**Hand-over after the visit: dancing toy robot with lights**

The customer is a toy brand that owns no factory and wants us to build for it. It needs a humanoid robot, for children of three and over, that plays music, dances and spins on the spot while its eyes and hands light up. It sells from an open shelf against many rivals, so this is a cheap product and every piece and every minute of assembly counts. Plan for 200,000 a year.

What they asked for:
- Standing at rest, it fits a carton space 210 mm high, 180 wide and 85 deep. In motion it stays within a circle of 230 mm.
- Under 400 g with cells.
- Three AA cells, 4.5 V, each up to 14.5 mm across and 50.5 long. The cells are reached only with a tool, and no small part may come loose when they are changed.
- One switch. Switching on starts everything.
- Arms and legs both dance, and the arms lift by at least 30°. Each spin lasts at least two full turns, at 60 rpm or more on fresh cells. The whole routine repeats within 8 seconds.
- It plays on tables, hard floors and short rugs, and must not fall over.
- Children will hold it while it spins, press on it and squeeze its limbs. It must carry on afterwards.
- Toy safety tests: 110 N push on the head, 90 N pull on anything that can be gripped, 0.45 N m twist on the limbs.
- Ivory, grey and black. The colours must not chip or wear off. No screws visible from the front.

Our side: we are a plastics moulder with hand assembly benches. The tool room wants moulds that simply open and shut, with a side slide only where nothing else works. The line wants one screwdriver for nearly everything, and no soldering inside a half-closed toy.

**Design reasoning**

## What the brief turns into

At about 350 g the robot weighs 3.4 N, and at the 400 g limit 3.9 N. Three movements are needed: limbs, spin, and a change between standing on the feet and spinning. A child adds three load cases: the spin is held, the limbs are squeezed, or the head is pressed.

## How a standing robot starts to spin

| Choice | Taken | Alternative, and why it loses |
|---|---|---|
| Spin | A pedestal between the legs; its pad stays on the floor and the body turns | Driven feet: torque must cross moving hips, and wheels that let the feet slide apart cannot also steer a spin |
| Drive | One motor, two gear branches | Two motors: the second adds 17 g, a driver and a reduction, for a routine whose order never changes |
| Limbs | One slider moving four pins | Racks and sectors: more toothed pieces, with a child's squeeze on their teeth |
| Cells | Side by side in the back | In the legs: three cells do not divide by two, and supply leads would flex at the hips |

All the electrics turn with the body, so no slip ring is needed.

With straight legs the pad hangs 9 mm above the floor. The slider travels 6 mm, which alone would leave it 3 mm short. The same travel spreads each leg by 28° (hip lever 12.4 mm, pin 3 mm above the hip and then 3 mm below), which raises the wheels 7.3 mm relative to the body. The pad takes the weight at about 4.5 mm of travel, and the wheels end 4.3 mm clear.

The shoulder levers are 10.5 mm long, so 6 mm lifts the arms by asin(6/10.5) = 35°. The slider only presses on the arms' pins. A child can lift an arm freely to 42°, and it falls back by its own weight.

## One cam for the whole routine

The cam has two short lobes of 2.2 mm for dance steps and a long one of 6 mm for the spin. The pad carries the robot through 110° of each cam turn. The pedestal turns 670/82 = 8.2 times per cam turn, so a spin lasts 8.2 × 110/360 = 2.5 turns, less any slip on landing.

A size 130 motor runs at about 6,700 rpm on the 4.1 V that reach it.

| Branch | Teeth | Ratio | Result |
|---|---|---|---|
| Pedestal | 8/36, 9/41, 9/45, 15/12 | 82 | 82 rpm |
| Cam | 8/36, 9/41, 9/49, 10/60 | 670 | 6 s a cycle |

On the pedestal the slider needs about 14 N for the weight, the return springs and friction. The long rise climbs at most 4.7 mm per radian: 66 N mm, or about 90 with friction. At 0.85 a stage that is 90/(670 × 0.52) = 0.26 mN m at the motor.

While the weight passes from wheels to pad, one of them must skid. I estimate 25 N mm at the pedestal, or 25/(82 × 0.52) = 0.59 mN m. The sum, 0.85, is briefly above the motor's 0.65 rating but well below its 2.3 stall.

The gears are acetal, module 0.5; all but the motor's pinion and the pedestal's gear turn on 2 mm steel pins. The last pair, at the pedestal, is module 0.8: it carries 60 N mm at 6 mm radius, or 10 N, against 5 N on the wheel before it.

## When a child holds on

- **Spin held:** a sprung ramp clutch slips at about 41 N mm on the pedestal. With the cam at its peak the motor then sees 0.96 + 0.26 = 1.2 mN m and keeps turning. The cam is driven ahead of the clutch, so it runs on and lifts the pad.
- **Limbs squeezed or body pressed:** a sprung tappet between cam and slider gives way from 17.5 N, rising to 30 N. A 0.45 N m twist that closes a spread leg puts at least 36 N on the slider, so the spring yields before the gears are loaded further. A twist the other way draws the slider off the cam, down to its stop.
- **Motor jammed:** it draws 0.68 A on fresh cells, which should open its own 0.3 A resettable fuse. Worn cells may not, so the stalled motor's heat must be tested.

## Staying upright

The cells pull the centre of mass 69 × 19.8/350 = 3.9 mm behind the spin axis. The motor lies ahead of the axis to offset part of this. The pad is 36 mm across, as large as fits between the boots' wheels. I estimate that a steady spin tips the robot at about 143 rpm, but the jolt of landing does so from about 111 on a hard level floor and 100 on a soft or sloping one. This is why the gearing stops at 82 rpm.

Gearing alone is not enough: new cells with a motor 10 % fast could reach about 109 rpm, above my tipping estimate for soft or sloping floors. I therefore specify a sound chip that measures the supply and pulses the motor's MOSFET, so that the motor gets no more than 4.1 V on average. This control is not in the model yet; it would keep such a robot to 82 × 1.1 = 90 rpm, and the tipping test must confirm it.

The soles' inner edges are bevelled at 23°, so a spreading leg rolls on its wheels alone.

## Shells that open like a book

Head, torso, arms, cuffs and legs each split into a front and a rear half. Every half draws fore and aft, and every shell screw enters from behind. Each colour is its own moulding, so nothing is painted.

| Pieces | Material | Process, and what it asks |
|---|---|---|
| Shells, limbs, trim, soles, wheels, pedestal cone, gear housing | ABS | Injection moulding; main walls 1.8 mm, drafted; slides only for the shoulder caps and for the wheel openings in the leg halves |
| Visor, hand domes, eye diffuser | PC | Injection moulding; polished visor and domes |
| Ears, one with a microphone boom | TPE | Injection moulding; they bend rather than poke |
| Gears, cam, slider, tappet, clutch | Acetal | Injection moulding; gates off running faces |
| Pedestal shaft | Bolt steel 23MnB4 | Cold heading, hardened and plated |
| Cell contacts | Phosphor bronze | Stamping, nickel-plated |
| Springs | Spring steel | Coiling |
| Pad | Rubber | Die cutting |
| Sound board | FR4 | Etched and soldered |

Motor, speaker, switch, lamps, connectors, pins and screws are bought. All 22 tapping screws are 2.3 mm across, in three lengths.

## Leads that cannot be swapped

The board sits in the head, with the speaker, the switch and the eye lamps. Five two-pole plugs serve supply, motor, speaker and two hand lamps. They come from four series, so only the two identical lamp plugs can be exchanged. Forks behind the gearbox keep the leads out of the linkage, and each lamp lead has a slack loop at the shoulder.

## Building it on its back

1. Build up the gearbox, arms, legs and head as groups.
2. Stake the contacts into the torso's rear half and solder the supply lead from the open cell bay.
3. Lay in legs, arms, gearbox and the helmet's rear half; push in the plugs.
4. Close face and chest, which carry no leads, with eight screws.
5. Fit soles, cells and door.

The door hooks in at the top. Its one M2.5 screw is captive and runs in a brass insert, because it is the only screw opened often. Arms and soles are cemented and are not meant for repair.

## Check against the brief

| Target | Verdict |
|---|---|
| 210 × 180 × 85 mm | Met: about 188 × 161 × 74 |
| 230 mm circle | Met: about 202, arms up |
| Under 400 g | Met by estimate: about 350, of which the cells are 69; to be weighed |
| Three AA cells, tool, no loose parts | Tool and loose parts met: captive screw. Cells 14.5 mm across have no play in their 14.5 mm cradles, which must be opened slightly |
| One switch | Met: it cuts all power, and the tune starts at power-on |
| Arms 30° | Met: 35° |
| Two turns, 60 rpm | Met by calculation: 2.5 turns, 82 rpm; slip to be tested |
| Routine within 8 s | Met on fresh cells: 6 s; worn ones must still give 5,025 rpm, to be measured |
| Does not fall over | Not yet shown: the planned control would hold the fastest robots to 90 rpm, and they tip from about 100 on soft or sloping floors; to be tested, and slowed further if they tip |
| Tables, hard floors, short rugs | Met on hard surfaces: wheels 4.3 mm clear; how far the pad sinks into a rug must be measured |
| Survives holding and squeezing | To be tested |
| 110 N, 90 N, 0.45 N m | To be tested, once the arm's drive pin is stronger |
| Colours, hidden screws | Met: colours moulded through, shell screws from behind; the customer must be asked about two dummy screw heads on the front |
| Simple moulds, one screwdriver, no soldering in a half-closed toy | Met: slides for the shoulder caps and leg halves, cross-recess screws, leads end in plugs or are soldered before closing |
| 200,000 a year, cheap | Suitable processes; not costed: moulds, pieces and assembly must be priced |

Weak spots still open:
- The arm's 3 mm drive pin sees 0.45 N m/10.5 mm = 43 N, about 23 MPa at its root. The sharp corner there can double this, past the roughly 40 MPa that ABS bears. It needs a root radius, with room for it in the slider, or a steel pin. It is the first thing to watch in the twist test.
- Mirrored arms, cuffs, legs and soles need 14 different cavities.

design.py (build123d, millimetres) builds the pieces and their assembly, and ends with product, the parts list, where each made piece names the folder of its shop programs. Its other words: bodies: what moves as one, the first standing still; joins: how the copies of a body hold; joints: a tree, each at 0 in the pose drawn; holds_by: the pair that keeps a setting, or hand, or load; flexible: thin and springy; stops: copies that meet at the end of a range; couples: gears, screws, belts and cables; followers: pushed along until they touch; springs: their two ends; cables: drawn only; order: each copy with the way it comes from, and how far; show: about six seconds of the product at work; yearly: how many are made in a year; spec: the ratings, loads, sizes and flows of such a product; drives: what moves each axis. Part 1 of 4:

FILE: design.py
"""Dancing, spinning toy robot. x: to the robot's left, y: to its back, z: up. The spin axis is x = y = 0.

One motor turns the pedestal and a slow cam. The cam pushes a slider down, which lowers the pedestal, spreads the legs and raises the arms.
Its two short lobes make the dance; on its long one the feet leave the floor and the body spins on the pedestal.
A sprung tappet between cam and slider gives way when a child presses on the robot or squeezes its limbs,
and a clutch ahead of the pedestal slips when the spin is held, so that nothing from outside stalls the motor.
"""
import math
from bisect import bisect
from collections import namedtuple
from functools import cache
from itertools import accumulate

from build123d import *


FRONT, REAR = -1, 1  # the half shells part at y = 0
LEFT, RIGHT = 1, -1  # limbs are drawn on the left and mirrored
S = "smooth"  # an outline's point is (u, v): a corner, (u, v, radius), or (u, v, S): on a smooth curve
WALL = 1.8
GAP = 0.1  # round a trim piece
GATE_GAP = 0.25  # at the lower edge of collar and crest insert: room for the gate's stub
DRAFT = 1
PIN_DRAFT = 0.6
SHELL_DRAFT = 1.5
SHUT_OFF = 3  # the lean of a window's edge, where the mould's halves shut on each other
CORNER_R = WALL / 2  # inside corners between walls
LEAD_IN = 0.4  # on bores, posts and pin holes
LINE_W, LINE_DEPTH = 0.6, 0.35  # panel lines
FAR = 45  # beyond every shell

# Screws and pegs
SCREW_D, SCREW_HEAD_D, SCREW_HEAD_H = 2.3, 4.4, 1.9
SHELL_SCREW_L, BOOT_SCREW_L, CASE_SCREW_L = 8, 10, 18  # each bites 6 or more
PILOT_D, PILOT_DEPTH, CLEAR_D = 1.85, 18.5, 2.6
BOSS_D, WELL_D, WELL_TUBE_D, WELL_FLOOR = 4.7, 4.9, 7.4, 2.4
SPIGOT_D, SPIGOT_H = 4, 0.8
PEG_D = 2.4

# Head. Rows: z, x from, x to, depth in front, depth behind, fullness in front, fullness behind (2: an ellipse)
SKULL = [(z, -a, a, front, rear, 2.4, 2.2) for z, a, front, rear in [
    (127.4, 14, 12.5, 12.5), (128.4, 19, 18, 17), (130.5, 23, 22.3, 21.5), (135, 27.6, 26, 26.5), (141, 30.2, 28, 30.3), (150, 31.2, 29, 33),
    (159, 31, 28.2, 32.6), (167.5, 29.3, 25.3, 28.5), (174.5, 24.4, 20.6, 23), (179, 18, 15.3, 17), (182, 11, 9.5, 10.5), (183.2, 5, 4.5, 5)]]
CREST = [(z, -a, a, front, rear, 4.5, 4) for z, a, front, rear in [
    (165, 9.8, 23, 23), (171, 9.8, 25.3, 24.6), (178, 9.7, 21.8, 21), (183, 9.5, 18, 15), (186.4, 9.3, 14.4, 8.5), (188, 8.6, 11, 3)]]
BROW = [(0, 162.4, S), (8.6, 162.6, S), (12.1, 163.8, S), (13.8, 166.2, S), (15.6, 172, S), (17.3, 178, S), (19.5, 188)]
REAR_BROW = [(0, 168, S), (8, 168.2, S), (13, 169.6, S), (15.8, 173.4, S), (17.3, 178, S), (19.5, 188)]
BROW_H, RIM_H, CHIN_H = 1.3, 0.7, 1.9
WINDOW = [(0, 162.7, S), (8.6, 162.9, S), (11.9, 164.1, S), (13.2, 165.6), (19.5, 164.1, S), (22.7, 161, S), (24.7, 155.5, S), (25.1, 150.5, S),
          (24, 144.5, S), (20.8, 139.8, S), (15.5, 136.8, S), (10.3, 135.7), (7.8, 139.3, S), (5.6, 140.6, S), (0, 140.7, S)]
VISOR_RIM = [(0, 168.6, S), (14, 168.2, S), (22, 166, S), (26.6, 161.5, S), (28.6, 151, S), (27.2, 142, S), (22.6, 136.2, S), (14, 132.8, S), (0, 132, S)]
CHIN = [(0, 141), (6.9, 141, 3), (12.4, 132.5, 2), (12.4, 129.6), (0, 129.6)]
CHIN_SLOTS = [(138.2, 7.5), (135.3, 11.5)]  # z, length
CHIN_SLOT_W, CHIN_NOTCH_W, CHIN_NOTCH_PITCH, CHIN_NOTCH_TOP = 1.2, 4, 8.2, 132.6
CHEEK_Z, CHEEK_W = 151, 1.2
DIAMOND, DIAMOND_DEPTH = (2.6, 8), 0.45  # pitch of the pattern beside the brow: across the head, and degrees over it
DIAMOND_BORDER = [(16.4, 167.4), (20.6, 167.9), (23.2, 170.4), (24.4, 173.4), (24.8, 177)]
INSERT = [(0, 171.5), (5.3, 171.5, 1.2), (3.6, 184.3, 0.8), (0, 184.3)]
INSERT_T, INSERT_RIBS = 1.3, (175.6, 179.2, 182.4)
VISOR = [(0, 167.8, S), (13, 167.4, S), (20.5, 165.2, S), (24, 161.5, S), (26.2, 151, S), (25, 143.8, S), (21.5, 138.6, S), (13, 134.9, S), (0, 134.2, S)]
VISOR_T, VISOR_EDGE, MASK_T, MASK_BORDER = 1.3, -14, 1.2, 2.6
VISOR_PEGS = [(-7, 165), (7, 165), (0, 138)]
EYE_X, EYE_Z, EYE_D, PUPIL_D, EYE_RING, EYE_BAR = 12.5, 151.5, 11.5, 4, 2, 2
DIFFUSER_T, DIFFUSER_BORDER = 1.2, 2
EAR_Z, EAR_X, EAR_R, EAR_H = 151.5, 30.9, 13, 5
FIN = [(139.6, 2, 1.6), (144, 4, 4.6), (151, 5.6, 8), (158, 5.6, 7), (171, 4.3, 5), (181, 3, 3.4), (182.6, 2.2, 1.6)]  # z, half width, height
FIN_RIBS, FIN_DIMPLE = [155 + 2.4 * k for k in range(6)], (149.5, 4.4, 2.6)  # z, width, height
EAR_FOOT_Z, EAR_STEM, EAR_FOOT, EAR_FOOT_T = 155.3, (5, 9), (9, 13), 2.4  # trapped in the helmet's seam
BOOM = [(34.2, -7.5, 148.6), (31.8, -16.2, 139.6), (25.5, -21.8, 132.6), (17.3, -24.4, 128.4)]
BOOM_D, BOOM_SLEEVE_D, MIC_D = 3.2, 4.6, 4.2
NECK, NECK_FLANGE, NECK_Z = (11.5, 8.5), 1.5, (122, 123.4)  # half axes
HEAD_SCREWS = [(0, 179.5), (-26.5, 144.5), (26.5, 144.5), (0, 131.2)]
SOUND_Z, SOUND_SLOTS, SOUND_SLOT_W = 149.5, [(6.3, 33), (11.4, 31), (16.4, 31)], 1.3  # centre; radius and half angle
SWITCH_Z, SWITCH_RECESS, SWITCH_FLOOR = 140.5, (16, 9), 24.5
KNOB, KNOB_Y, KNOB_TOP, KNOB_FLANGE = (8.4, 5.6), SWITCH_FLOOR - WALL - GAP, 31, (18.6, 8.4, 1.2)
SPEAKER_Z, SPEAKER_Y, SPEAKER_OPEN, SPEAKER_SEAT = 159.5, 20.5, 24.6, 1.3
BOARD, BOARD_Y, BOARD_Z, BOARD_SCREW_X = (39, 30, 1.6), 13.3, 150.8, 16
SOCKETS = {"supply": (5, -4.8), "motor": (-8.2, -4.8), "speaker": (-2, -4.8), "right lamp": (-9.8, -10.6), "left lamp": (9.8, -10.6)}  # between the board's screws, under the eyes and the speaker's magnet

# Torso
TORSO = [(z, -a, a, front, rear, n, 3.6) for z, a, front, rear, n in [
    (36.6, 6, 6.5, 8, 2.3), (37.9, 11.6, 11.4, 12.8, 2.3), (40.6, 16.8, 15.5, 18, 2.4), (45.4, 22.3, 19.7, 23, 2.5), (52, 27, 23.2, 27, 2.5), (60, 30, 25.5, 29.7, 2.6),
    (68, 31.5, 26.8, 31, 2.7), (74, 31.6, 27.2, 31.3, 2.7), (80, 31.4, 27.6, 31.3, 2.7), (87, 32.8, 28.6, 31.5, 2.7), (92, 36, 29.8, 31.7, 2.6),
    (98, 39, 31, 32, 2.5), (106, 39.5, 31.3, 32.3, 2.5), (114, 37.5, 29.6, 32, 2.5), (120, 33.5, 25.5, 30.7, 2.5), (124, 29.5, 20.3, 27, 2.5),
    (126.3, 24.5, 15, 20.5, 2.5), (127, 20, 12.5, 15, 2.5)]]
BELT_Z = 75.8
BELLY = [(0, 103.4, S), (6, 102, S), (11.5, 97.7, S), (14.7, 92.2, S), (17.6, 89.4, S), (22, 88.3, S), (28, 88.4, S), (38, 89.4), (38, BELT_Z), (0, BELT_Z)]
REAR_WAIST = [(0, 86.3, S), (20, 87, S), (38, 89.4), (38, BELT_Z), (0, BELT_Z)]
WAIST_STEP, TRIM_T = 0.7, 1.2
BIB = [(0, 114.7, S), (7, 115.6, S), (13.3, 119.2, S), (17.6, 124, S), (21.5, 130), (0, 130)]
BIB_STEP = 0.25
CHEST_LINES = [[(0, 110.7), (10.5, 112), (20.5, 116.2), (26.5, 121), (30.5, 126)], [(0, 105.8), (12.3, 107), (23.3, 110.6), (31, 114), (34.6, 116.2)]]
BACK_LINES = [[(0, 108.8), (12, 110.8), (22, 117), (26.5, 122), (29, 127)], [(0, 103.6), (12.3, 104.8), (23.3, 108.6), (31, 113.2), (34.6, 116.2)],
              [(0, 98.1), (9, 97.2), (17, 94.2), (22.5, 89.5)]]
OVAL = [(0, 102.3, S), (6, 100.9, S), (11.6, 96.2), (6.5, 93.7, S), (0, 92.9, S)]
OVAL_LIP = [(0, 91.5), (7, 92.4), (12.4, 95)]
BELLY_PAD = [(0, 93), (13.4, 93.4), (15.6, 89.6), (12.6, 86, S), (12.3, 81.5, S), (16, 76.6), (0, 76.6)]
GRILLE = [(0, 89.5, S), (6, 87.6, S), (8.8, 83.5, S), (9.5, 78.6), (0, 78.6)]
GRILLE_LINES = (81.3, 83.9, 86.5)
STUD, STUD_RING_D, STUD_SOCKET_D, STUD_D, STUD_Y = (28.2, 83.6), 8.8, 6.6, 3.6, (-11.5, -14.5, -16)  # floor, ring, stud
BELLY_PEGS, BIB_PEGS = [(-16, 82), (16, 82)], [(-8, 120), (8, 120)]
BUCKLE = [(0, 73.8), (11.8, 73.8, 0.6), (11.8, 63, 0.6), (0, 54.8)]
BUCKLE_Y, BUCKLE_TILT, BUCKLE_BORDER = -29.8, 6, 2.4
APRON = [(0, 74.6), (13.6, 74.6), (11, 58), (8.4, 34), (0, 34)]
REAR_APRON = [(0, 46.2), (6.9, 50.8, 2), (7.3, 64.6), (12.6, 64.6), (11.3, 56), (10.2, 48), (8.4, 34), (0, 34)]
KEEL, KEEL_NOTCH = [(37.7, 6.5), (39.6, 7.2), (42.6, 7.8), (48, 8.6), (57.5, 9.6)], [(0, 51.6), (12, 58.6), (0, 60)]  # z, half width; its top
BUTTON, BUTTON_D, BUTTON_SLOT = (16.8, 58), (7.2, 4.8), (1, 50)  # the slot's width and angle
NOSE_D, NOSE_Z = 8, (34.4, 37.5)
SHOULDER, BALL_R, BALL_BLEND, CAP_T = (44, 113), 14.3, 2.5, 1.3
CAP_EDGE = [(35, 117.7), (38.5, 119.9), (43, 120.7), (48, 119.8), (52, 117.5), (55.5, 116.3), (61, 116.2)]
CAP_INNER, BEAD_START, CAP_CORE_D = (28, 132), (36, 118.5), 3.8
CAP_EYE_W, CAP_EYE_T = 11.6, 2
CAP_KNOB_X, CAP_KNOB_D, CAP_KNOB_TOP, CAP_KNOB_H, BEAD_W, BEAD_H = 43, 6.6, 131.6, 3, 1.4, 1.1
HIP, BULGE_R, BULGE_DEPTH = (24, 60), 12.8, 20.8
ARM_HALF_T, LEG_HALF_T, SIDE_PLAY = 3.6, 4, 0.3  # the tongues in their slots

# Cell bay for three IEC LR6 (AA) cells, 14.5 x 50.5 at most
CELL_D, CELL_L, CELL_PITCH, CELL_Y = 14.3, 50.3, 14.7, 19.8
BAY_Z, BAY_W, BAY_L, BAY_FLOOR, CRADLE_Z = 93.5, 44.4, 53.6, 11.9, 13
DOOR_TOP = BAY_Z + BAY_L / 2 + 0.4
DOOR = [(0, DOOR_TOP), (23.8, DOOR_TOP, 1), (23.8, 65.2, 1), (7, 65.2), (6.6, 51, 2), (0, 46.5)]
DOOR_T, DOOR_SCREW, DOOR_SEAT, DOOR_FLOOR = 2.3, (0, 55), 24, 1.4
DOOR_SCREW_D, DOOR_SCREW_L, DOOR_HEAD, WAIST_D, WAIST_L = 2.5, 6, (5, 2), 1.9, 2.8  # captive, with a clip on its waist
CLIP_D, CLIP_T, NUT_D, NUT_L = 4.5, 0.5, 3.5, 4  # DIN 6799 clip and brass insert
NUT_HOLE_D = NUT_D - 0.4  # as moulded: the insert is pressed in hot, and the plastic flows into its knurl
DOOR_GRIP, DOOR_VENT = (62.6, 11.5, 3.4), (15.3, 68.8, 6.6, 1.1)
DOOR_TAB_X, DOOR_TAB_W = 7, 6
DOOR_TAB = [(27.5, 120.2), (25.8, 122.1), (24.9, 122.1), (24.9, 121.2), (27.8, 117.3), (30, 117.3), (28.8, 120.2)]  # y, z
STRIP_T, STRIP_R, TONGUE_W, FOOT_W = 0.3, 0.6, 5, 6
FOOT_PEG_D, FOOT_PEG_TIP, FOOT_HEAD_D = 2, 1.8, 3.4  # the tip is heat staked to a head

# Arms. The forearm's rows stand on the cuff's plane
CUFF, CUFF_TILT = (59.7, 67), 6.5
FOREARM = [(h, x0, x1, (x1 - x0) / 2, (x1 - x0) / 2, 2, 2) for h, x0, x1 in [
    (0.5, -17.3, 17.3), (4.5, -15.4, 16.6), (8, -13.7, 15.4), (13, -12.8, 13.7), (17.5, -12.2, 11.9), (22, -11.5, 9.2), (25.5, -10, 6.6), (27.5, -8, 3.5)]]
FOREARM_END, FOREARM_FLOOR = 1.8, 3.4
ELBOW, ELBOW_TILT, ELBOW_R, ELBOW_H, UPPER_ARM_R, UPPER_ARM_FLARE = (53.5, 92.6), 30, 9.5, 4.8, 6.9, 1.1
HUB_R, ARM_LEVER_T, LEG_LEVER_T, ARM_PIN_D, LEG_PIN_D = 5.5, 2.6, 3.8, 3, 4.5
CUFF_EDGE = [(38, 74), (44, 73.2), (49, 73.1), (54, 74.9), (60.5, 79), (66, 82.8), (76, 89.5)]
CUFF_R, CUFF_BEAD, CUFF_LOW, CUFF_LOW_R, CUFF_SCREW = 20.7, 1.3, -6.6, 17.5, (62.7, 75.4)
ARM_PEG, LEAD_EXIT = (57, 86), (41.8, 105)
DOME_R, DOME_TIP, DOME_FLANGE_R, FLANGE_T, FLANGE_H = 15.2, -18.2, 16.1, 1.1, -5.2
FACETS = [(0, 1), (19, 6), (37, 12), (55, 16), (72, 16)]  # angle from the tip, count
GATE_FLAT = 0.5  # on both flanges: room in the groove for the gate's stub
LAMP_D, LAMP_H = 5, -7

# Legs
SHIN = [(z, x0, x1, depth, depth, 2.5, 2.5) for z, x0, x1, depth in [
    (27, 23.1, 53.4, 15), (31, 22.3, 52.9, 15.2), (37, 21.7, 51.3, 15.3), (44, 21.6, 49.4, 15.1), (51, 22, 46.4, 14.3), (57, 24, 42.8, 12.6), (60.5, 27, 39.6, 9.5), (62, 30, 37, 6)]]
BOOT = [(z, x0, x1, front, rear, n, n) for z, x0, x1, front, rear, n in [
    (3, 21.4, 59.2, 40.3, 28.2, 3), (8, 21.5, 59, 40.1, 28, 3), (12, 21.8, 58.2, 39.2, 27.3, 3), (16, 22.4, 57, 37.8, 26, 3), (20, 23.3, 55.2, 34, 23.4, 2.8),
    (23, 24.4, 53, 28, 19.6, 2.6), (25.4, 26, 50.6, 19, 15, 2.5), (27.4, 28.6, 47.6, 10, 9.5, 2.4)]]
ANKLE = [(z, 25, 51, 13, 13, 2.5, 2.5) for z in (19, 32)]
KNEE_X, KNEE_PLATE = 37, [(0, 41, S), (3.8, 40, S), (5.2, 36.8, S), (5.3, 33.6, S), (6.9, 31, S), (7.2, 27.6), (0, 27.6)]
KNEE_SLOT = (35.6, 6, 2.6)
KNEE_DISC, KNEE_DISC_TILT, KNEE_DISC_R = (50.7, 45.6), 21, 6.2
LEG_LINE = [(39.6, 57.5), (44, 50), (47, 42), (48.2, 36), (49.6, 27.6)]
CALF_LINE = [(42.2, 27.6), (41.8, 36), (42.4, 41.6), (44, 44.6), (46.4, 45.7)]
TOE_LINE = [(0, 18), (6, 18.5), (11, 20.3), (14.5, 19.4)]
LEG_SCREW, BOOT_SCREW = (39.8, 53), (50.5, 14)
FOOT_X, SOLE_Z, SOLE_PARTING, SOLE_TOP, CAP_PROUD = 40.2, 1.8, 6, 7.8, 0.5
SOLE = [(SOLE_Z, 18.8, 40, 28.1), (SOLE_PARTING, 19.3, 40.6, 28.6), (12, 18.8, 39.8, 27.9), (17.5, 17.6, 38.1, 26.4)]  # z, half width, toe, heel
SOLE_BEVEL = 23  # the underside's inner edge: the spread leg stands on its wheels alone
TOE_CAP = [(0, 15.8), (10, 15.8, 3), (13, 9.4, 2.5), (16, 7), (16, 5), (0, 5)]
HEEL_CAP = [(0, 14.4), (7.4, 14.4, 2.5), (10.6, 9.2, 2), (14, 7), (14, 5), (0, 5)]
CAP_FACES = [[(0, 18), (10.2, 18), (12.4, 10), (12.8, SOLE_PARTING), (12.6, 0), (0, 0)], [(0, 18), (7.6, 18), (10, 10), (10.4, SOLE_PARTING), (10.2, 0), (0, 0)]]  # toe, heel
TOE_MARKS = [[(0, 5.8), (6.4, 5.8), (9.4, 0), (0, 0)], [(0, 13), (3.6, 13), (6.6, 18), (0, 18)]]
LUG_T = 2.2
WHEEL_X, WHEEL_D, WHEEL_W, WHEEL_Y, WHEEL_RIBS = 27, 20, 6, (-14.5, 12), 60
AXLE_L, AXLE_Y, SADDLE_W, SADDLE_T = 40, -2.2, 6.4, 2.2
HEEL, HEEL_Z = (23, 12, 6), 0.6  # y, width, length: catches the robot when it rocks back off its front wheels

# Pedestal
PAD_Z, PAD_T, PAD_D = 9, 2, 36
PAD_RING_R = 12  # backs the pad
SKIRT_R, SKIRT_TOP_R, SKIRT_TOP = 18.6, 16.3, 19.4
CONE_R, CONE_TOP_R, CONE_TOP, FLUTES = 12.2, 6.2, 31, 12
CONE_COLLAR_D, CONE_COLLAR_TOP = 5.8, 32.6
SHAFT_D, SHAFT_END = 3, 23
SHAFT_HEX, SHAFT_HEX_Z, SHAFT_HEAD_D, SHAFT_HEAD_Z = 3.1, 45.5, 5.7, (60.6, 62)  # the head runs between the case plate and a rib of the retaining plate

# Drive, all. Angles in the gear case count from +x toward +z
STROKE = 6
HIP_PIN = (HIP[0] - 12, HIP[1] + STROKE / 2)
SHOULDER_LIFT, SHOULDER_RANGE = 35, 42  # by the slider; by hand, to the end of the slot
SHOULDER_PIN = (SHOULDER[0] - STROKE / math.sin(math.radians(SHOULDER_LIFT)), SHOULDER[1])
HIP_RANGE = 2 * math.degrees(math.atan2(STROKE / 2, HIP[0] - HIP_PIN[0]))
MODULE, PRESSURE_ANGLE, SHIFT, BACKLASH = 0.5, 20, 0.4, 0.1
CROWN_MODULE, SPIN_CROWN_TEETH, SHAFT_TEETH, SPIN_CROWN_WIDTH = 0.8, 15, 12, (-0.1, 1.1)  # the last stage, at the pedestal's shaft
MOTOR_TEETH, FIRST_CROWN_TEETH, PINION_TEETH, SECOND_TEETH, CLUTCH_TEETH, THIRD_TEETH = 8, 36, 9, 41, 45, 49
CAM_PINION_TEETH, CAM_TEETH, CAM_SHIFT = 10, 60, 0.3  # the last stage, at the cam
SECOND_ANGLE, FIRST_ANGLE, THIRD_ANGLE = 81.5, 147, 49
SPIN_AT = (0, 56)
PIN_D, PIN_PRESS_D, PINION_BORE_D, PIN_HOLE_D, GEAR_BORE_D, WHEEL_BORE_D, PIN_BOSS_D = 2, 1.98, 1.95, 2.08, 2.1, 2.2, 4.4
CASE_WALL = 1.4
CASE_R = CASE_WALL / 2  # inside corners of the case and its plate
GATE_AT = 4  # wheels and cam are gated on their webs, so far from the axis
PLATE_Y, SLIDER_Y, CAM_Y, COVER_Y = (-4.6, -3), (-2.8, -0.2), (0.3, 2.8, 5.2), (5.9, 7.4)
CASE_LEVELS, CLUTCH_LEVEL = (-9.3, -18.2, -21.3), -11.4  # over the third wheel, the first gears and the motor; over the clutch wheel
THIRD_WHEEL_Y, CLUTCH_WHEEL_Y, SECOND_WHEEL_Y = (-4.8, -6.8), (-7.1, -9.1), (-10.2, -12.2)
PIN_FRONT, LOCATOR_D = -19.2, 6.4
MOTOR_D, MOTOR_FLATS, MOTOR_L, MOTOR_BOSS_D, MOTOR_BOSS_H, MOTOR_SHAFT_L, MOTOR_TAB_X = 20.1, 15.1, 25, 6.1, 1.6, 9, 6.6  # size 130
MOTOR_Y, MOTOR_Z = -12.3, 90
CASE_FOOT = (12.4, 41)
CASE = [(-CASE_FOOT[0], CASE_FOOT[1], 3), (*CASE_FOOT, 3), (15.4, 64.5, 3), (22.5, 69.5, 5), (25.9, 76, 8), (25.9, 88, 2), (29.2, 90, 2), (29.2, 95.6, 2.5), (4.2, 98, 2.5), (4.2, 117.7, 3),
        (-21.2, 117.7, 3), (-21.2, 96, 2), (-29.2, 95.6, 2.5), (-29.2, 89.6, 2.5), (-21.6, 88, 2), (-21.6, 70, 8), (-14.8, 63, 3)]
CASE_SCREWS = [(-9.1, 44.2), (9.1, 44.2), (-26.2, 92.6), (26.2, 92.6)]
MOUNT_SCREWS = [(-30.4, 99.6), (30.4, 99.6)]
CAM_BASE_R, FOLLOWER_D = 8, 4
CAM_LIFTS = [(0, 0), (35, 2.2), (70, 0), (105, 2.2), (140, 0), (255, STROKE), (310, STROKE), (360, 0)]  # angle, lift; at 4.5, on the long rise, the pad takes the weight
STEM_W, FORK_T = 15, 3.4
SAVER_Y, SAVER_D, SAVER_WIRE, SAVER_Z = -0.1, 5.4, 0.7, (63.8, 80.8)
TAPPET_TOP, WING_W, WING_T = 86.8, 9.3, 1.1
SPRING_X, SPRING_Y, SPRING_D, SPRING_WIRE, SPRING_Z = 19.8, -0.6, 4.4, 0.4, (81.8, 101.8)
SPRING_GUIDE, SAVER_GUIDE = (2.2, 25), (2.5, 10.5)  # side and length of the square rods that the springs are threaded on
CLUTCH_SLEEVE_D, CLUTCH_SPRING_D, CLUTCH_WIRE, CLUTCH_SPRING_L = 4, 5.4, 0.5, 5
CLUTCH_DOGS, DOG_H, DOG_R = 6, 0.6, (5.2, 6.8)
CLUTCH_COLLAR_D, CLUTCH_COLLAR_T, CLUTCH_HEAD_D = 5.8, 1.6, 5
LAMP_CLIP_Z, LAMP_CLIP_X, SUPPLY_CLIP_X, SUPPLY_CLIP_Z, MOTOR_CLIP, PRONG = 107.5, (18, 11), -6, (86, 101), (-6, 119), (1.2, 3)  # forks that hold the leads
WIRE_D = 0.9

# Switch and loudspeaker, as sold
SLIDE_SWITCH_L = 12.7  # body length along the travel
SLIDE_SWITCH_W = 6.9  # body width
SLIDE_SWITCH_H = 8  # body height, along the lever
SLIDE_SWITCH_TURN = 0  # 0: lever up from the board, 90: lever level with the board
SLIDE_SWITCH_MID = 4.0  # height of the body's middle above the board
SLIDE_SWITCH_LEVER = 4  # how far the lever stands out
SLIDE_SWITCH_LEVER_X = 4  # lever size along the travel
SLIDE_SWITCH_LEVER_Y = 3  # lever size across
SLIDE_SWITCH_TRAVEL = 4  # travel from one position to the next
SLIDE_SWITCH_WAYS = 2  # positions
SLIDE_SWITCH_PINS = [[-4.7, 0], [0, 0], [4.7, 0]]  # pins' places on the board, x and y
SLIDE_SWITCH_PEGS = []  # x of the frame's solder legs, if it has them
SLIDE_SWITCH_PIN = 1.2  # pin width
SPEAKER_D = 28  # outside diameter
SPEAKER_H = 5  # depth over all
SPEAKER_RIM = 2  # width of the gasket on the rim
SPEAKER_RIM_H = 0.6  # gasket thickness
SPEAKER_TRAY = 2.6  # basket depth, rim to floor
SPEAKER_FLOOR = 22  # diameter of the basket's floor
SPEAKER_CUP = 13.5  # magnet cup diameter
SPEAKER_VENT = 2.2  # vents in the floor


def toward(start, distance, angle):
    return start[0] + distance * math.cos(math.radians(angle)), start[1] + distance * math.sin(math.radians(angle))


def pitch_r(teeth, module=MODULE):
    return module * teeth / 2


SECOND_AT = toward(SPIN_AT, pitch_r(PINION_TEETH + CLUTCH_TEETH), SECOND_ANGLE)
FIRST_AT = toward(SECOND_AT, pitch_r(PINION_TEETH + SECOND_TEETH), FIRST_ANGLE)
THIRD_AT = toward(SECOND_AT, pitch_r(PINION_TEETH + THIRD_TEETH), THIRD_ANGLE)
CAM_ANGLE = math.degrees(math.acos(-THIRD_AT[0] / pitch_r(CAM_PINION_TEETH + CAM_TEETH)))
CAM_AT = toward(THIRD_AT, pitch_r(CAM_PINION_TEETH + CAM_TEETH), CAM_ANGLE)
SPIN_CROWN_R = pitch_r(SPIN_CROWN_TEETH, CROWN_MODULE)
SHAFT_GEAR_Z = SPIN_AT[1] - SPIN_CROWN_R
SADDLE_Z = (SHAFT_GEAR_Z - 6.8, SHAFT_GEAR_Z - 2)
CUFF_PLANE = Plane((CUFF[0], 0, CUFF[1]), x_dir=Vector(1, 0, 0).rotate(Axis.Y, -CUFF_TILT), z_dir=Vector(0, 0, 1).rotate(Axis.Y, -CUFF_TILT))
SHAPES = {"skull": (SKULL, Plane.XY), "crest": (CREST, Plane.XY), "torso": (TORSO, Plane.XY), "shin": (SHIN, Plane.XY), "boot": (BOOT, Plane.XY), "ankle": (ANKLE, Plane.XY), "forearm": (FOREARM, CUFF_PLANE)}
UP, DOWN = (Align.CENTER, Align.CENTER, Align.MIN), (Align.CENTER, Align.CENTER, Align.MAX)
CUT, KEEP = Mode.SUBTRACT, Mode.INTERSECT


# ---------------------------------------------------------------- outlines and drafted prisms

def both(half, x=0):
    """The whole of an outline that is symmetric about x, from its half."""
    points = [*half, *((-p[0], *p[1:]) for p in reversed(half) if p[0])]
    level = lambda k: len(points[k]) == 2 and not points[k][0] and points[k - 1][1] == points[k][1]
    return [(p[0] + x, *p[1:]) for k, p in enumerate(points) if not level(k)]


def flipped(points):
    return [(-p[0], *p[1:]) for p in points]


def smooth(line):
    return [line[0], *((*p, S) for p in line[1:-1]), line[-1]]


def across(half, x=0):
    """A line that is symmetric about x, from the half that starts there."""
    return [(p[0] + x, p[1]) for p in [*flipped(half[:0:-1]), *half]]


def oblong(u, v, w, h, r=0):
    return [(u + a * w / 2, v + b * h / 2, *([r] if r else [])) for a, b in ((-1, -1), (1, -1), (1, 1), (-1, 1))]


def oval(u, v, w, h):
    return oblong(u, v, w, h, 0.48 * min(w, h))


def turn_at(points, k, closed=True):
    """The directions into and out of a point."""
    before, here, after = (Vector(*points[i % len(points) if closed else min(max(i, 0), len(points) - 1)][:2]) for i in (k - 1, k, k + 1))
    into, out = here - before, after - here
    return (into if into.length else out).normalized(), (out if out.length else into).normalized()


def shifted(points, by, closed=True):
    """The points moved square to their line, to its right."""
    moved = []
    for k, p in enumerate(points):
        into, out = turn_at(points, k, closed)
        step = Vector(into.Y + out.Y, -into.X - out.X) * (by / (1 + into.dot(out)))
        kind = [max(p[2] + math.copysign(1, into.cross(out).Z) * by, 0.1)] if p[2:] and p[2] != S else p[2:]
        moved.append((p[0] + step.X, p[1] + step.Y, *kind))
    return moved


def stroke(line, width):
    """The outline of a smooth band along a line."""
    return [*smooth(shifted(line, width / 2, False)), *smooth(shifted(line, -width / 2, False))[::-1]]


def outline(points, at, grow=0, along="y"):
    """A closed wire, square to the axis named, larger all round by grow."""
    area = sum(a[0] * b[1] - a[1] * b[0] for a, b in zip(points, points[1:] + points[:1]))
    first = next((k for k, p in enumerate(points) if S not in p), 0)
    drawn = points[first:] + points[:first + 1]
    points = shifted(drawn[:-1], grow if area > 0 else -grow)
    place = lambda p: Vector(*{"x": (at, p.X, p.Y), "y": (p.X, at, p.Y), "z": (p.X, p.Y, at)}[along])
    runs = [0, *accumulate(math.dist(a[:2], b[:2]) for a, b in zip(drawn, drawn[1:]))]
    if S in points[0]:
        return Wire([Edge.make_spline([place(Vector(*p[:2])) for p in points], periodic=True, parameters=runs)])
    edges, run = [], []
    for k in range(len(points) + 1):
        p = points[k % len(points)]
        start = end = Vector(*p[:2])
        if p[2:] and p[2] != S:
            into, out = turn_at(points, k)
            half = math.radians(into.get_angle(out)) / 2
            middle = start + (out - into).normalized() * p[2] * (1 / math.cos(half) - 1)
            start, end = start - into * p[2] * math.tan(half), end + out * p[2] * math.tan(half)
        run.append(place(start))
        if S in p:
            continue
        if k:
            edges.append(Edge.make_line(*run) if len(run) == 2 else Edge.make_spline(run, parameters=runs[k + 1 - len(run):k + 1]))
        if p[2:] and k < len(points):
            edges.append(Edge.make_three_point_arc(place(start), place(middle), place(end)))
        run = [place(end)]
    return Wire(edges)


def prism(points, start, end, grow=0, draft=0, along="y"):
    """An outline drawn from start to end. A positive draft narrows it on the way."""
    first = outline(points, start, grow, along)
    if not draft:
        return Solid.extrude(Face(first), Vector(*((end - start) * (along == a) for a in "xyz")))
    return Solid.make_loft([first, outline(points, end, grow - abs(end - start) * math.tan(math.radians(draft)), along)], ruled=True)


def rod(at, d, start, end, draft=0):
    """A round pin along y through (x, z), d across at its start. A positive draft narrows it."""
    plane, length = Plane((at[0], start, at[1]), x_dir=(0, 0, 1), z_dir=(0, end - start, 0)), abs(end - start)
    return Solid.make_cone(d / 2, d / 2 - length * math.tan(math.radians(draft)), length, plane) if draft else Solid.make_cylinder(d / 2, length, plane)


def lead_in(at, d, y, way):
    """A cutter for the chamfer of a hole that opens at y, and runs on toward +y (way 1) or -y."""
    return rod(at, d + 2 * LEAD_IN + 0.2, y - way * 0.1, y + way * (LEAD_IN + 0.1), 45)


def block(x, y, z):
    return Solid.make_box(*(abs(b - a) for a, b in (x, y, z)), Plane((min(x), min(y), min(z))))


def turned(profile, plane=Plane.XY):
    """A body of revolution about the plane's z, from (radius, height) points."""
    return plane * Solid.revolve(Face(outline(profile, 0)), 360, Axis.Z)


def ball(at, r, side=FRONT):
    return Solid.make_sphere(r, Plane((at[0], 0, at[1]), x_dir=(0, -side, 0), z_dir=Vector(1, 0, -0.8)))


def beyond(side, y=0):
    """All that lies past the parting of a half shell."""
    return block((-200, 200), (y, -side * 200), (-100, 300))


def pair(shape):
    return [shape, shape.mirror(Plane.YZ)]


def joined(shapes):
    return Compound(list(shapes))


def rounded(body, y, r):
    """The body with a radius round its face at y."""
    return body.fillet(r, body.edges().filter_by_position(Axis.Y, y - 0.01, y + 0.01))


# ---------------------------------------------------------------- sculpted skins

@cache
def profile(name):
    """The rows of a shape at fine steps, on curves that never overshoot them."""
    rows = SHAPES[name][0]
    steps = [math.hypot(b[0] - a[0], max(abs(v - u) for u, v in zip(a[1:5], b[1:5]))) for a, b in zip(rows, rows[1:])]
    rates = [[(v - u) / h for u, v in zip(a, b)] for a, b, h in zip(rows, rows[1:], steps)]
    slopes = [rates[0], *([2 * p * q / (p + q) if p * q > 0 else 0 for p, q in zip(a, b)] for a, b in zip(rates, rates[1:])), rates[-1]]
    fine = []
    for k, h in enumerate(steps):
        for t in (i / 40 for i in range(40)):
            fine.append([(1 + 2 * t) * (1 - t) ** 2 * a + t * (1 - t) ** 2 * h * p + t * t * (3 - 2 * t) * b + t * t * (t - 1) * h * q
                         for a, b, p, q in zip(rows[k], rows[k + 1], slopes[k], slopes[k + 1])])
    return [*fine, list(rows[-1])]


def row(name, side, z, inset=0):
    """x from, x to, depth and fullness at the height z, of the surface that lies inset under the skin."""
    fine = profile(name)

    def at(height):
        k = min(max(bisect(fine, [height]), 1), len(fine) - 1)
        t = (height - fine[k - 1][0]) / (fine[k][0] - fine[k - 1][0])
        return [a + (b - a) * t for a, b in zip(fine[k - 1], fine[k])]

    heights = {min(max(z + inset * math.sin(k * math.pi / 40), fine[0][0]), fine[-1][0]) for k in range(-20, 21)}
    near = [(at(h), math.copysign(math.sqrt(max(inset ** 2 - (h - z) ** 2, 0)), inset)) for h in heights]
    least = min if inset > 0 else max
    return (-least(-r[1] - d for r, d in near), least(r[2] - d for r, d in near), least(r[3 + (side > 0)] - d for r, d in near),
            at(min(max(z, fine[0][0]), fine[-1][0]))[5 + (side > 0)])


def depth(name, side, x, z, inset=0):
    """y of the skin at (x, z)."""
    x0, x1, deep, n = row(name, side, z, inset)
    return side * deep * max(1 - abs((2 * x - x0 - x1) / (x1 - x0)) ** n, 0) ** (1 / n)


def section(z, x0, x1, deep, n, side, past, tilt, count=14):
    """Half a rounded section, drafted from the parting and running on past it."""
    middle, half, lean = (x0 + x1) / 2, (x1 - x0) / 2, math.tan(math.radians(SHELL_DRAFT))
    turns = [(math.cos(k * math.pi / 200), math.sin(k * math.pi / 200) if k % 200 else 0) for k in range(201)]
    arc = [((half - lean * deep * s ** (2 / n)) * math.copysign(abs(c) ** (2 / n), c), deep * s ** (2 / n)) for c, s in turns]
    arc = [(half + lean * past, -past), *arc, (-half - lean * past, -past)]
    run = [0, *accumulate(math.dist(a, b) for a, b in zip(arc, arc[1:]))]
    points = []
    for s in (run[-1] * k / count for k in range(count + 1)):
        i = min(bisect(run, s), len(run) - 1)
        u, v = (a + (b - a) * (s - run[i - 1]) / (run[i] - run[i - 1]) for a, b in zip(arc[i - 1], arc[i]))
        points.append(Vector(middle + u, side * v, z - tilt * v))
    ways = [Vector(-lean, way * side, -way * tilt).normalized() * (run[-1] / count) for way in (1, -1)]
    return Wire([Edge.make_spline(points, ways, parameters=list(range(count + 1)), scale=False), Edge.make_line(points[-1], points[0])])


@cache
def skin(name, side, inset=0):
    """The solid half of a sculpted shape on that side, smaller all round by inset. Its end faces are drafted."""
    rows, plane = SHAPES[name]
    low, high = (rows[k][0] + way * inset * (1 if inset > 0 else 0.9) for k, way in ((0, 1), (-1, -1)))
    heights = [low + (high - low) * (1 - math.cos(k * math.pi / 120)) / 2 for k in range(121)]
    sizes = [row(name, side, z, inset) for z in heights]
    run = [0, *accumulate(math.hypot(z1 - z0, max(abs(v - u) for u, v in zip(a[:3], b[:3]))) for z0, z1, a, b in zip(heights, heights[1:], sizes, sizes[1:]))]
    count, wires = min(max(round(run[-1] / 4), 9), 24), []
    for k in range(count + 1):
        i = min(bisect(run, s := run[-1] * k / count), len(run) - 1)
        z = heights[i - 1] + (heights[i] - heights[i - 1]) * (s - run[i - 1]) / (run[i] - run[i - 1])
        tilt = math.tan(math.radians(DRAFT)) * (2 * k / count - 1) ** 5
        wires.append(plane * section(z, *row(name, side, z, inset), side, 1.5 + 0.3 * inset, tilt))
    return Solid.make_loft(wires)


def through(points, side, grow=0, draft=0, start=-4):
    """An outline drawn from behind the parting out through the shell on that side."""
    return prism(points, side * start, side * FAR, grow, draft)


def raised(name, side, height, *prisms):
    """What the prisms hold of a skin that stands height higher."""
    return joined(joined(prisms).intersect(skin(name, side, -height)).solids())


def sunk(name, side, deep, *prisms):
    """A cutter: what the prisms hold above a surface that lies deep under the skin."""
    return joined(joined(prisms).cut(skin(name, side, deep)).solids())


def lines(side, curves, width=LINE_W):
    return [through(stroke(curve, width), side) for curve in curves]


# ---------------------------------------------------------------- screw posts between two half shells

def posts(side, places):
    """Front: bosses. Rear: the tubes round the screws' wells."""
    return [rod(at, BOSS_D if side == FRONT else WELL_TUBE_D, -side * 4, side * FAR, -PIN_DRAFT) for at in places]


def spigots(places):
    return [rod(at, SPIGOT_D, -1, SPIGOT_H, 3) for at in places]


def pilots(places, start=SPIGOT_H, deep=PILOT_DEPTH, side=FRONT):
    return [rod(at, PILOT_D, start - side * 0.5, start + side * deep, PIN_DRAFT) for at in places]


def cored_pilots(name, places, start=SPIGOT_H):
    """Pilot holes that run down to the wall of that shape, as far as a core pin reaches."""
    return [pilots([at], start, min(start - depth(name, FRONT, *at, WALL), PILOT_DEPTH))[0] for at in places]


def wells(places, floor=WELL_FLOOR):
    """A screw's well, its hole, and the seat of the front boss's spigot."""
    seat, r = SPIGOT_H + 0.1, WELL_D / 2
    shape = [(0, -1), (SPIGOT_D / 2 + 0.1, -1), (SPIGOT_D / 2, seat), (CLEAR_D / 2, seat), (CLEAR_D / 2, floor), (r, floor), (r + FAR * math.tan(math.radians(PIN_DRAFT)), FAR), (0, FAR)]
    return [turned(shape, Plane((x, 0, z), x_dir=(0, 0, 1), z_dir=(0, 1, 0))) for x, z in places]


# ---------------------------------------------------------------- head

def neck_ring(low, high, grow, slope=0):
    """The neck's oval section, which keeps the head from turning; slope drafts its end faces."""
    rim = lambda z, more: Plane.XY.offset(z) * Wire.make_ellipse(NECK[0] + more, NECK[1] + more)
    if not slope:
        return Solid.make_loft([rim(low, grow), rim(high, grow)], ruled=True)
    return Solid.make_loft([rim(low - slope, -WALL - 0.5), rim(low, grow), rim(high, grow), rim(high + slope, -WALL - 0.5)], ruled=True)


@cache
def helmet_form(side, inset):
    """The helmet without its trim, smaller by inset: 0 is its outside, WALL its inside."""
    r, x = EAR_R - 0.3 - inset, EAR_X - 0.05 - inset
    lean = lambda y: x - y * math.tan(math.radians(DRAFT))
    with BuildPart() as form:
        add(skin("skull", side, inset))
        add(skin("crest", side, inset))
        add(turned([(0, -x - 1), (r, -x - 1), (r, x + 1), (0, x + 1)], Plane((0, 0, EAR_Z), x_dir=(0, -side, 0), z_dir=(1, 0, 0))))  # the ears' flat seats
        add(pair(prism([(lean(-20), -side * 20), (lean(20), side * 20), (FAR, side * 20), (FAR, -side * 20)], EAR_Z - 20, EAR_Z + 20, along="z")), mode=CUT)
        add(neck_ring(NECK_Z[0] + 0.5 - 2 * inset, SKULL[2][0], -inset))
        if side == FRONT and inset:
            floor = [(depth("crest", side, 4, z, INSERT_T + inset), z) for z in (169, 173, 177, 181, 184)]
            add(through(both(INSERT), side, inset, -DRAFT, 8).intersect(prism([*floor, (-9, 187), (-FAR, 187), (-FAR, 169)], -9, 9, along="x")).solids(), mode=CUT)
        if side == REAR:
            add(prism(oval(0, SWITCH_Z, *SWITCH_RECESS), SWITCH_FLOOR - inset, FAR, inset, -3), mode=CUT)
    return form.part


def diamonds(side):
    """The faceted strip on each side of the brow plate: a shallow pyramid for each diamond."""
    def on_skull(x, angle):
        top = next(r[0] for r in reversed(profile("skull")) if r[2] >= x)
        z = EAR_Z + (top - EAR_Z) * math.sin(math.radians(angle))
        return Vector(x, depth("skull", side, x, z), z)

    (wide, long), cutters = DIAMOND, []
    for j in range(12):
        angle = 34 + j * long / 2
        for x in (15.8 + wide * (i + j % 2 / 2) for i in range(4)):
            middle = on_skull(x, angle)
            if middle.Z > 168.8 + (side == REAR) * 1.2 and 15.5 + (middle.Z - 167) * 0.3 < x < 24:
                across, along = on_skull(x + wide / 2, angle) - on_skull(x - wide / 2, angle), on_skull(x, angle + long / 2) - on_skull(x, angle - long / 2)
                out = across.cross(along).normalized() * -side
                base = Wire.make_polygon([middle + out * DIAMOND_DEPTH / 2 + way * 0.57 for way in (across, along, -across, -along)])
                cutters += pair(Solid.make_loft([base, Vertex(middle - out * DIAMOND_DEPTH)], ruled=True))
    return cutters


def ear_slots(side):
    return pair(prism(oblong(EAR_X, EAR_FOOT_Z, 2 * WALL + 1.6, EAR_STEM[1] + 0.1), -side * 2, side * EAR_STEM[0] / 2, draft=PIN_DRAFT))


def diamond_borders(side):
    return sunk("skull", side, LINE_DEPTH, *(through(stroke(line, LINE_W), side) for line in (DIAMOND_BORDER, flipped(DIAMOND_BORDER))))


def neck_flange():
    return neck_ring(*NECK_Z, NECK_FLANGE, 0.25)


def make_helmet_front():
    side = FRONT
    with BuildPart() as room:
        add(helmet_form(side, WALL))
        add(posts(side, HEAD_SCREWS), mode=CUT)
        add(pair(prism(oblong(HEAD_SCREWS[2][0] + BOSS_D / 2, HEAD_SCREWS[2][1], BOSS_D, 3.6), 4, -FAR, draft=-PIN_DRAFT)), mode=CUT)  # webs to the wall
        add([rod(at, PEG_D, depth("skull", side, *at, WALL + VISOR_T + MASK_T) + 1.8, -FAR, -DRAFT) for at in VISOR_PEGS], mode=CUT)
    with BuildPart() as shell:
        add(helmet_form(side, 0))
        add(raised("skull", side, RIM_H, through(both(VISOR_RIM), side, draft=DRAFT, start=5)))
        add(raised("skull", side, BROW_H, through(both(BROW), side, 0.4, DRAFT)))
        add(raised("skull", side, CHIN_H, through(both(CHIN), side, 0.2, DRAFT, 10)))
        add(neck_flange())
        slots = [through(oval(0, z, length, CHIN_SLOT_W), side) for z, length in CHIN_SLOTS]
        notches = [through(oblong(k * CHIN_NOTCH_PITCH, CHIN_NOTCH_TOP - 2, CHIN_NOTCH_W, 4, 0.8), side) for k in (-1, 0, 1)]
        add(sunk("skull", side, 0.7 - CHIN_H, *slots, *notches), mode=CUT)
        cheeks = [through(oblong(hand * 27, CHEEK_Z, 7, CHEEK_W), side, 0, -DRAFT, EAR_R) for hand in (LEFT, RIGHT)]
        add([sunk("skull", side, LINE_DEPTH, *cheeks), *diamonds(side)], mode=CUT)
        add(diamond_borders(side), mode=CUT)
        add(sunk("crest", side, INSERT_T, through(both(INSERT), side, 0, -DRAFT, 10)), mode=CUT)
        add(room.part, mode=CUT)
        add(through(both(WINDOW), side, -0.2, -DRAFT, 11), mode=CUT)
        add([beyond(side), *ear_slots(side)], mode=CUT)
        add(spigots(HEAD_SCREWS))
        add([*cored_pilots("crest", HEAD_SCREWS[:1]), *cored_pilots("skull", HEAD_SCREWS[1:])], mode=CUT)
    return shell.part


def sound_slots():
    arcs = [[toward((0, SOUND_Z), r, 90 + k * angle / 2) for k in range(-2, 3)] for r, angle in SOUND_SLOTS]
    return [prism(stroke(arc, SOUND_SLOT_W), SPEAKER_Y + 4, FAR) for arc in arcs]


BOARD_SCREWS = [(hand * BOARD_SCREW_X, SWITCH_Z) for hand in (RIGHT, LEFT)]

def make_helmet_rear():
    side, speaker = REAR, (0, SPEAKER_Z)
    with BuildPart() as seat:  # the speaker's ring
        add(rod(speaker, SPEAKER_OPEN + 2 * SPEAKER_SEAT, SPEAKER_Y, FAR, -DRAFT))
        add(rod(speaker, SPEAKER_OPEN, SPEAKER_Y, FAR, DRAFT), mode=CUT)
    lugs = [prism(oblong(hand * (SPEAKER_D / 2 + out), SPEAKER_Z, 1.2, 5), y, FAR, draft=-PIN_DRAFT)  # they centre the speaker and back the board, and a step ties each to the ring
            for hand in (LEFT, RIGHT) for out, y in ((0.8, BOARD_Y), (-0.3, SPEAKER_Y + 0.3))]
    with BuildPart() as room:
        add(helmet_form(side, WALL))
        add(seat.part, mode=CUT)
        fillet(new_edges(helmet_form(side, WALL), seat.part, combined=room.part), SPEAKER_SEAT / 2)
        add([*posts(side, HEAD_SCREWS), *lugs, *(rod(at, BOSS_D, BOARD_Y, FAR, -PIN_DRAFT) for at in BOARD_SCREWS)], mode=CUT)
    with BuildPart() as shell:
        add(helmet_form(side, 0))
        add(raised("skull", side, BROW_H * 0.8, through(both(REAR_BROW), side, 0.4, DRAFT)))
        add([neck_flange(), rod(HEAD_SCREWS[-1], WELL_TUBE_D + 0.6, 10, 23.5, PIN_DRAFT)])
        add(diamonds(side), mode=CUT)
        add(diamond_borders(side), mode=CUT)
        add(room.part, mode=CUT)
        add([*sound_slots(), prism(oval(0, SWITCH_Z, KNOB[0] + SLIDE_SWITCH_TRAVEL + 1.2, KNOB[1] + 0.9), SWITCH_FLOOR - WALL - 1, SWITCH_FLOOR + 1)], mode=CUT)
        add([beyond(side), *ear_slots(side), *wells(HEAD_SCREWS)], mode=CUT)
        add(pilots(BOARD_SCREWS, BOARD_Y, 8.5, side), mode=CUT)
    return shell.part


VISOR_INSET = WALL + 0.05
MASK_INSET = VISOR_INSET + VISOR_T + 0.05
DIFFUSER_INSET = MASK_INSET + MASK_T + 0.05


def peg_holes(places, start, end):
    return [rod(at, PEG_D + 0.3, start, end) for at in places]


def make_visor():
    with BuildPart() as visor:
        add(raised("skull", FRONT, -VISOR_INSET, through(both(VISOR), FRONT, start=-VISOR_EDGE)))
        add(skin("skull", FRONT, VISOR_INSET + VISOR_T), mode=CUT)
        add([*peg_holes(VISOR_PEGS, 0, -FAR), *(rod(at, BOSS_D + 0.6, 0, -FAR) for at in HEAD_SCREWS)], mode=CUT)
    return visor.part


def make_face_mask():
    with BuildSketch(Plane.XZ) as eyes:
        with Locations((-EYE_X, EYE_Z), (EYE_X, EYE_Z)):
            Circle(EYE_D / 2)
            Circle(EYE_D / 2 - EYE_RING, mode=CUT)
            Rectangle(EYE_D + 1, EYE_BAR, mode=CUT)
            Circle(PUPIL_D / 2)
    with BuildPart() as mask:
        add(raised("skull", FRONT, -MASK_INSET, through(oblong(0, EYE_Z - 0.3, 2 * EYE_X + EYE_D + 2 * MASK_BORDER, 32.6, 11), FRONT, start=5)))
        add(skin("skull", FRONT, MASK_INSET + MASK_T), mode=CUT)
        extrude(eyes.sketch, FAR, mode=CUT)
        add(peg_holes(VISOR_PEGS, 0, -FAR), mode=CUT)
    return mask.part


def make_eye_diffuser():
    """The lamps' beams light it evenly from behind, so that rings and pupils glow from every side. The pupils locate it in the mask."""
    high = EYE_D + 2 * DIFFUSER_BORDER
    with BuildPart() as diffuser:
        add(raised("skull", FRONT, -DIFFUSER_INSET, through(oval(0, EYE_Z, 2 * EYE_X + high, high), FRONT, start=5)))
        add(raised("skull", FRONT, -MASK_INSET - 0.3, *(rod((hand * EYE_X, EYE_Z), PUPIL_D - 0.15, -20, -FAR, DRAFT) for hand in (LEFT, RIGHT))))
        add(skin("skull", FRONT, DIFFUSER_INSET + DIFFUSER_T), mode=CUT)
    return diffuser.part


def make_crest_insert():
    with BuildPart() as insert:
        add(raised("crest", FRONT, 0.15, through(both(INSERT), FRONT, -GAP, start=10)))
        add(skin("crest", FRONT, INSERT_T - 0.05), mode=CUT)
        add(sunk("crest", FRONT, 0.3, *(through(oblong(0, z, 14, 1), FRONT) for z in INSERT_RIBS)), mode=CUT)
        split(bisect_by=Plane.XY.offset(INSERT[0][1] + GATE_GAP))
    return insert.part


def fin(inset=0, rise=0):
    """The ear's fin, on the plane x = 0."""
    def rib(z, half, high):
        half, high = half - inset, high - inset + rise
        return outline([(-1 - inset, -half - 0.1), (high, 0.4 - half * 0.75, min(high, half) * 0.4), (high, half * 0.75 - 0.4, min(high, half) * 0.4), (-1 - inset, half + 0.1)], z, along="z")
    return Solid.make_loft([rib(*r) for r in (FIN[1:-2] if inset else FIN)], ruled=True)


BOOM_ON_EAR = [Vector(p) - Vector(EAR_X, 0, 0) for p in BOOM]


def boom_path():
    root, bend, neck, tip = BOOM_ON_EAR
    return Edge.make_three_point_arc(bend + (root - bend) * 0.15, (bend + neck) / 2 + Vector(0.5, -0.35, -0.4), neck + (tip - neck) * 0.2)


def boom():
    """The dummy microphone: sleeve, rod and head."""
    (root, bend, neck, tip), path = BOOM_ON_EAR, boom_path()
    sleeve, head = (root - bend).length, (tip - neck).length
    return [turned([(0, 0), (BOOM_SLEEVE_D / 2, 0, 1), (BOOM_SLEEVE_D / 2, sleeve - 0.8), (BOOM_D / 2 - 0.3, sleeve + 0.3), (0, sleeve + 0.3)], Plane(root, z_dir=bend - root)),
            Solid.sweep(Face(Wire.make_circle(BOOM_D / 2, Plane(path @ 0, z_dir=path % 0))), path),
            turned([(0, -0.6), (BOOM_D / 2 - 0.4, -0.6), (MIC_D / 2, 3), (MIC_D / 2, head, 0.4), (0, head)], Plane(neck, z_dir=tip - neck))]


def ear_dome(inset=0):
    r, high = EAR_R - inset, EAR_H - inset
    return turned([(0, -1 - inset), (r, -1 - inset), (r - 0.1, 1.3 - inset / 2), (r * 0.72, high * 0.72 - inset * 0.1, S), (r * 0.35, high * 0.94, S), (0, high)], Plane((0, 0, EAR_Z), x_dir=(0, 0, 1), z_dir=(1, 0, 0)))


EAR_STEM_L = WALL + 0.2


def ear(microphone):
    """Drawn on its seat x = 0. Its stem lies in the helmet's seam, and its foot behind the wall, which takes a 90 N pull at 2.6 MPa in the stem."""
    z, wide, high = FIN_DIMPLE
    with BuildPart() as hollow:
        add([ear_dome(WALL), fin(1.4)])
        add(prism(oblong(0, EAR_FOOT_Z, *EAR_FOOT, 2.5), -4, 10, 0.1, -DRAFT, "x"), mode=CUT)
    with BuildPart() as part:
        add([ear_dome(), fin()])
        add([block((0, 10), (-2, 2), (rib - 0.4, rib + 0.4)).cut(fin(rise=-0.4)) for rib in FIN_RIBS], mode=CUT)
        add(prism(oval(0, z, wide, high), 0, 10, along="x").cut(fin(rise=-0.5)), mode=CUT)
        add([hollow.part, block((-5, 0), (-20, 20), (130, 190))], mode=CUT)
        add(prism(oblong(0, EAR_FOOT_Z, *EAR_STEM, 0.5), -EAR_STEM_L, 0, -0.03, along="x"))
        add(prism(oblong(0, EAR_FOOT_Z, *EAR_FOOT, 2.5), -EAR_STEM_L, -EAR_STEM_L - EAR_FOOT_T, draft=3, along="x"))
        add(prism(oval(0, EAR_FOOT_Z, EAR_STEM[0] - 3.2, EAR_STEM[1] - 3.4), -5, 5, draft=DRAFT, along="x"), mode=CUT)  # cored out
        if microphone:
            add(boom())
    return part.part


def make_left_ear():
    return ear(True)


def make_right_ear():
    return ear(False).mirror(Plane.YZ)


def make_switch_knob():
    """Drawn along z, its flange's top on z = 0."""
    high = KNOB_TOP - KNOB_Y
    with BuildPart() as knob:
        with BuildSketch():
            SlotOverall(*KNOB)
        extrude(amount=high, taper=DRAFT)
        fillet(knob.edges().group_by(Axis.Z)[-1], 1.8)
        with BuildSketch():
            RectangleRounded(*KNOB_FLANGE[:2], 2)
        extrude(amount=-KNOB_FLANGE[2])
        with BuildSketch(Plane.XY.offset(-KNOB_FLANGE[2])):  # takes the switch's lever; the helmet keeps it on
            Rectangle(SLIDE_SWITCH_LEVER_X - 0.04, SLIDE_SWITCH_LEVER_Y - 0.04)
        extrude(amount=BOARD_Y + SLIDE_SWITCH_H + SLIDE_SWITCH_LEVER - KNOB_Y + KNOB_FLANGE[2], mode=CUT)
        with BuildSketch():  # cored out above it
            Rectangle(SLIDE_SWITCH_LEVER_X - 0.8, SLIDE_SWITCH_LEVER_Y - 0.4)
        extrude(amount=high - WALL, taper=DRAFT, mode=CUT)
    return knob.part


# ---------------------------------------------------------------- torso

TORSO_SCREWS = [(hand * x, z) for x, z in (SHOULDER, HIP) for hand in (RIGHT, LEFT)]
CAP_REGION = [*smooth(CAP_EDGE), (CAP_EDGE[-1][0], 140), (CAP_INNER[0], 140), CAP_INNER]


def cap_prism(side, grow=0):
    return prism(CAP_REGION, -side * 3, side * 20, grow, -PIN_DRAFT)


def bulge(inset):
    r, deep = BULGE_R - inset, BULGE_DEPTH - inset
    arc = [(r * math.sin(t) ** 0.8, deep * math.copysign(abs(math.cos(t)) ** 0.8, math.cos(t))) for t in (k * math.pi / 12 for k in range(1, 12))]
    return turned(smooth([(0, deep), *arc, (0, -deep)]), Plane((HIP[0], 0, HIP[1]), x_dir=(-1, 0, 0), z_dir=(0, 1, 0)))


def bay(inset):
    return rounded(prism(oblong(0, BAY_Z, BAY_W, BAY_L, 1), BAY_FLOOR - inset, FAR, inset, -PIN_DRAFT), BAY_FLOOR - inset, CORNER_R + inset)


def buckle(front, back, grow):
    plate = prism(both(BUCKLE), BUCKLE_Y + front, BUCKLE_Y + back, grow, -15)
    return plate.rotate(Axis((0, BUCKLE_Y, BUCKLE[0][1]), (1, 0, 0)), BUCKLE_TILT)


def waist(side, grow=0):
    return through(both(BELLY if side == FRONT else REAR_WAIST), side, grow, -PIN_DRAFT)


@cache
def torso_form(side, inset):
    """The torso without its trim, smaller by inset: 0 is its outside, WALL its inside."""
    with BuildPart() as form:
        add([skin("torso", side, inset), *pair(ball(SHOULDER, BALL_R - inset, side))])
        add(beyond(side, -side * 1.2), mode=CUT)
        on_ball = lambda p: abs(math.dist((abs(p.X), p.Y, p.Z), (SHOULDER[0], 0, SHOULDER[1])) - BALL_R + inset) < 0.01
        fillet([edge for edge in form.edges().filter_by(GeomType.BSPLINE) if on_ball(edge @ 0.5) and side * (edge @ 0.5).Y > 0], BALL_BLEND + inset)
        add(pair(bulge(inset)))
        if side == FRONT:
            add(sunk("torso", side, WAIST_STEP + TRIM_T + 0.05 + inset, waist(side, inset)), mode=CUT)
            add(sunk("torso", side, BIB_STEP + TRIM_T + 0.05 + inset, through(both(BIB), side, inset - 0.1, -PIN_DRAFT)), mode=CUT)
            add(buckle(inset, 8, -0.7 - inset))
        else:
            add(sunk("torso", side, WAIST_STEP + inset, waist(side, inset)), mode=CUT)
            add(sunk("torso", side, DOOR_T + 0.05 + inset, prism(both(DOOR), BAY_FLOOR + 4, FAR, 0.75 * inset - 0.1, -PIN_DRAFT)), mode=CUT)
            add(bay(inset), mode=CUT)
        if not inset:  # the bead under each cap
            add(pair(prism(stroke([BEAD_START, *CAP_EDGE[1:]], 2 * BEAD_W), -side * 3, side * 20, draft=PIN_DRAFT).intersect(ball(SHOULDER, BALL_R + BEAD_H, side)).solids()[0]))
        add(pair(cap_prism(side, inset)), mode=CUT)  # the deck on which each cap lies
    return form.part


def torso_notches(side, grow=0):
    """The openings in the rim: for the arms, the legs and the pedestal's shaft."""
    arm = prism([(SHOULDER[0] - 6.2, 97), (SHOULDER[0] - 3, 106), (52, SHOULDER[1] - 1), (62, SHOULDER[1] - 1), (62, 97)], side * (ARM_HALF_T + SIDE_PLAY + grow), -side * 3, 0.05 + grow, -SHUT_OFF)
    leg = prism([(18.6, 43.6), (22, 40), (42, 40), (42, 73.2), (25, 73.2), (20, 52)], side * (LEG_HALF_T + SIDE_PLAY + grow), -side * 3, 0.05 + grow, -SHUT_OFF)
    return [*pair(arm), *pair(leg.cut(rod(HIP, 2 * HUB_R, -9, 9))), neck_ring(NECK_Z[0] - 1, SKULL[1][0] + 2, GAP + grow), Solid.make_cylinder(SHAFT_D / 2 + 0.12 + grow, 12, Plane((0, 0, NOSE_Z[0] - 2)))]


def deck_windows(side, grow=0):
    """Under each cap: the way for its eye, and room for the slider's finger and the arm's lever."""
    eye = prism(oblong(SHOULDER[0], CAP_EDGE[2][1] - 2, CAP_EYE_W + 0.6, 7.7), side * (ARM_HALF_T + CAP_EYE_T + SIDE_PLAY + grow), -side * 3, grow, -SHUT_OFF)
    finger = prism(oblong(SHOULDER_PIN[0] + 1.5, BAR_Z[1] - 1, 8.8, 7.4), side * (ARM_HALF_T + grow), -side * 3, grow, -SHUT_OFF)
    return [*pair(eye), *pair(finger)]
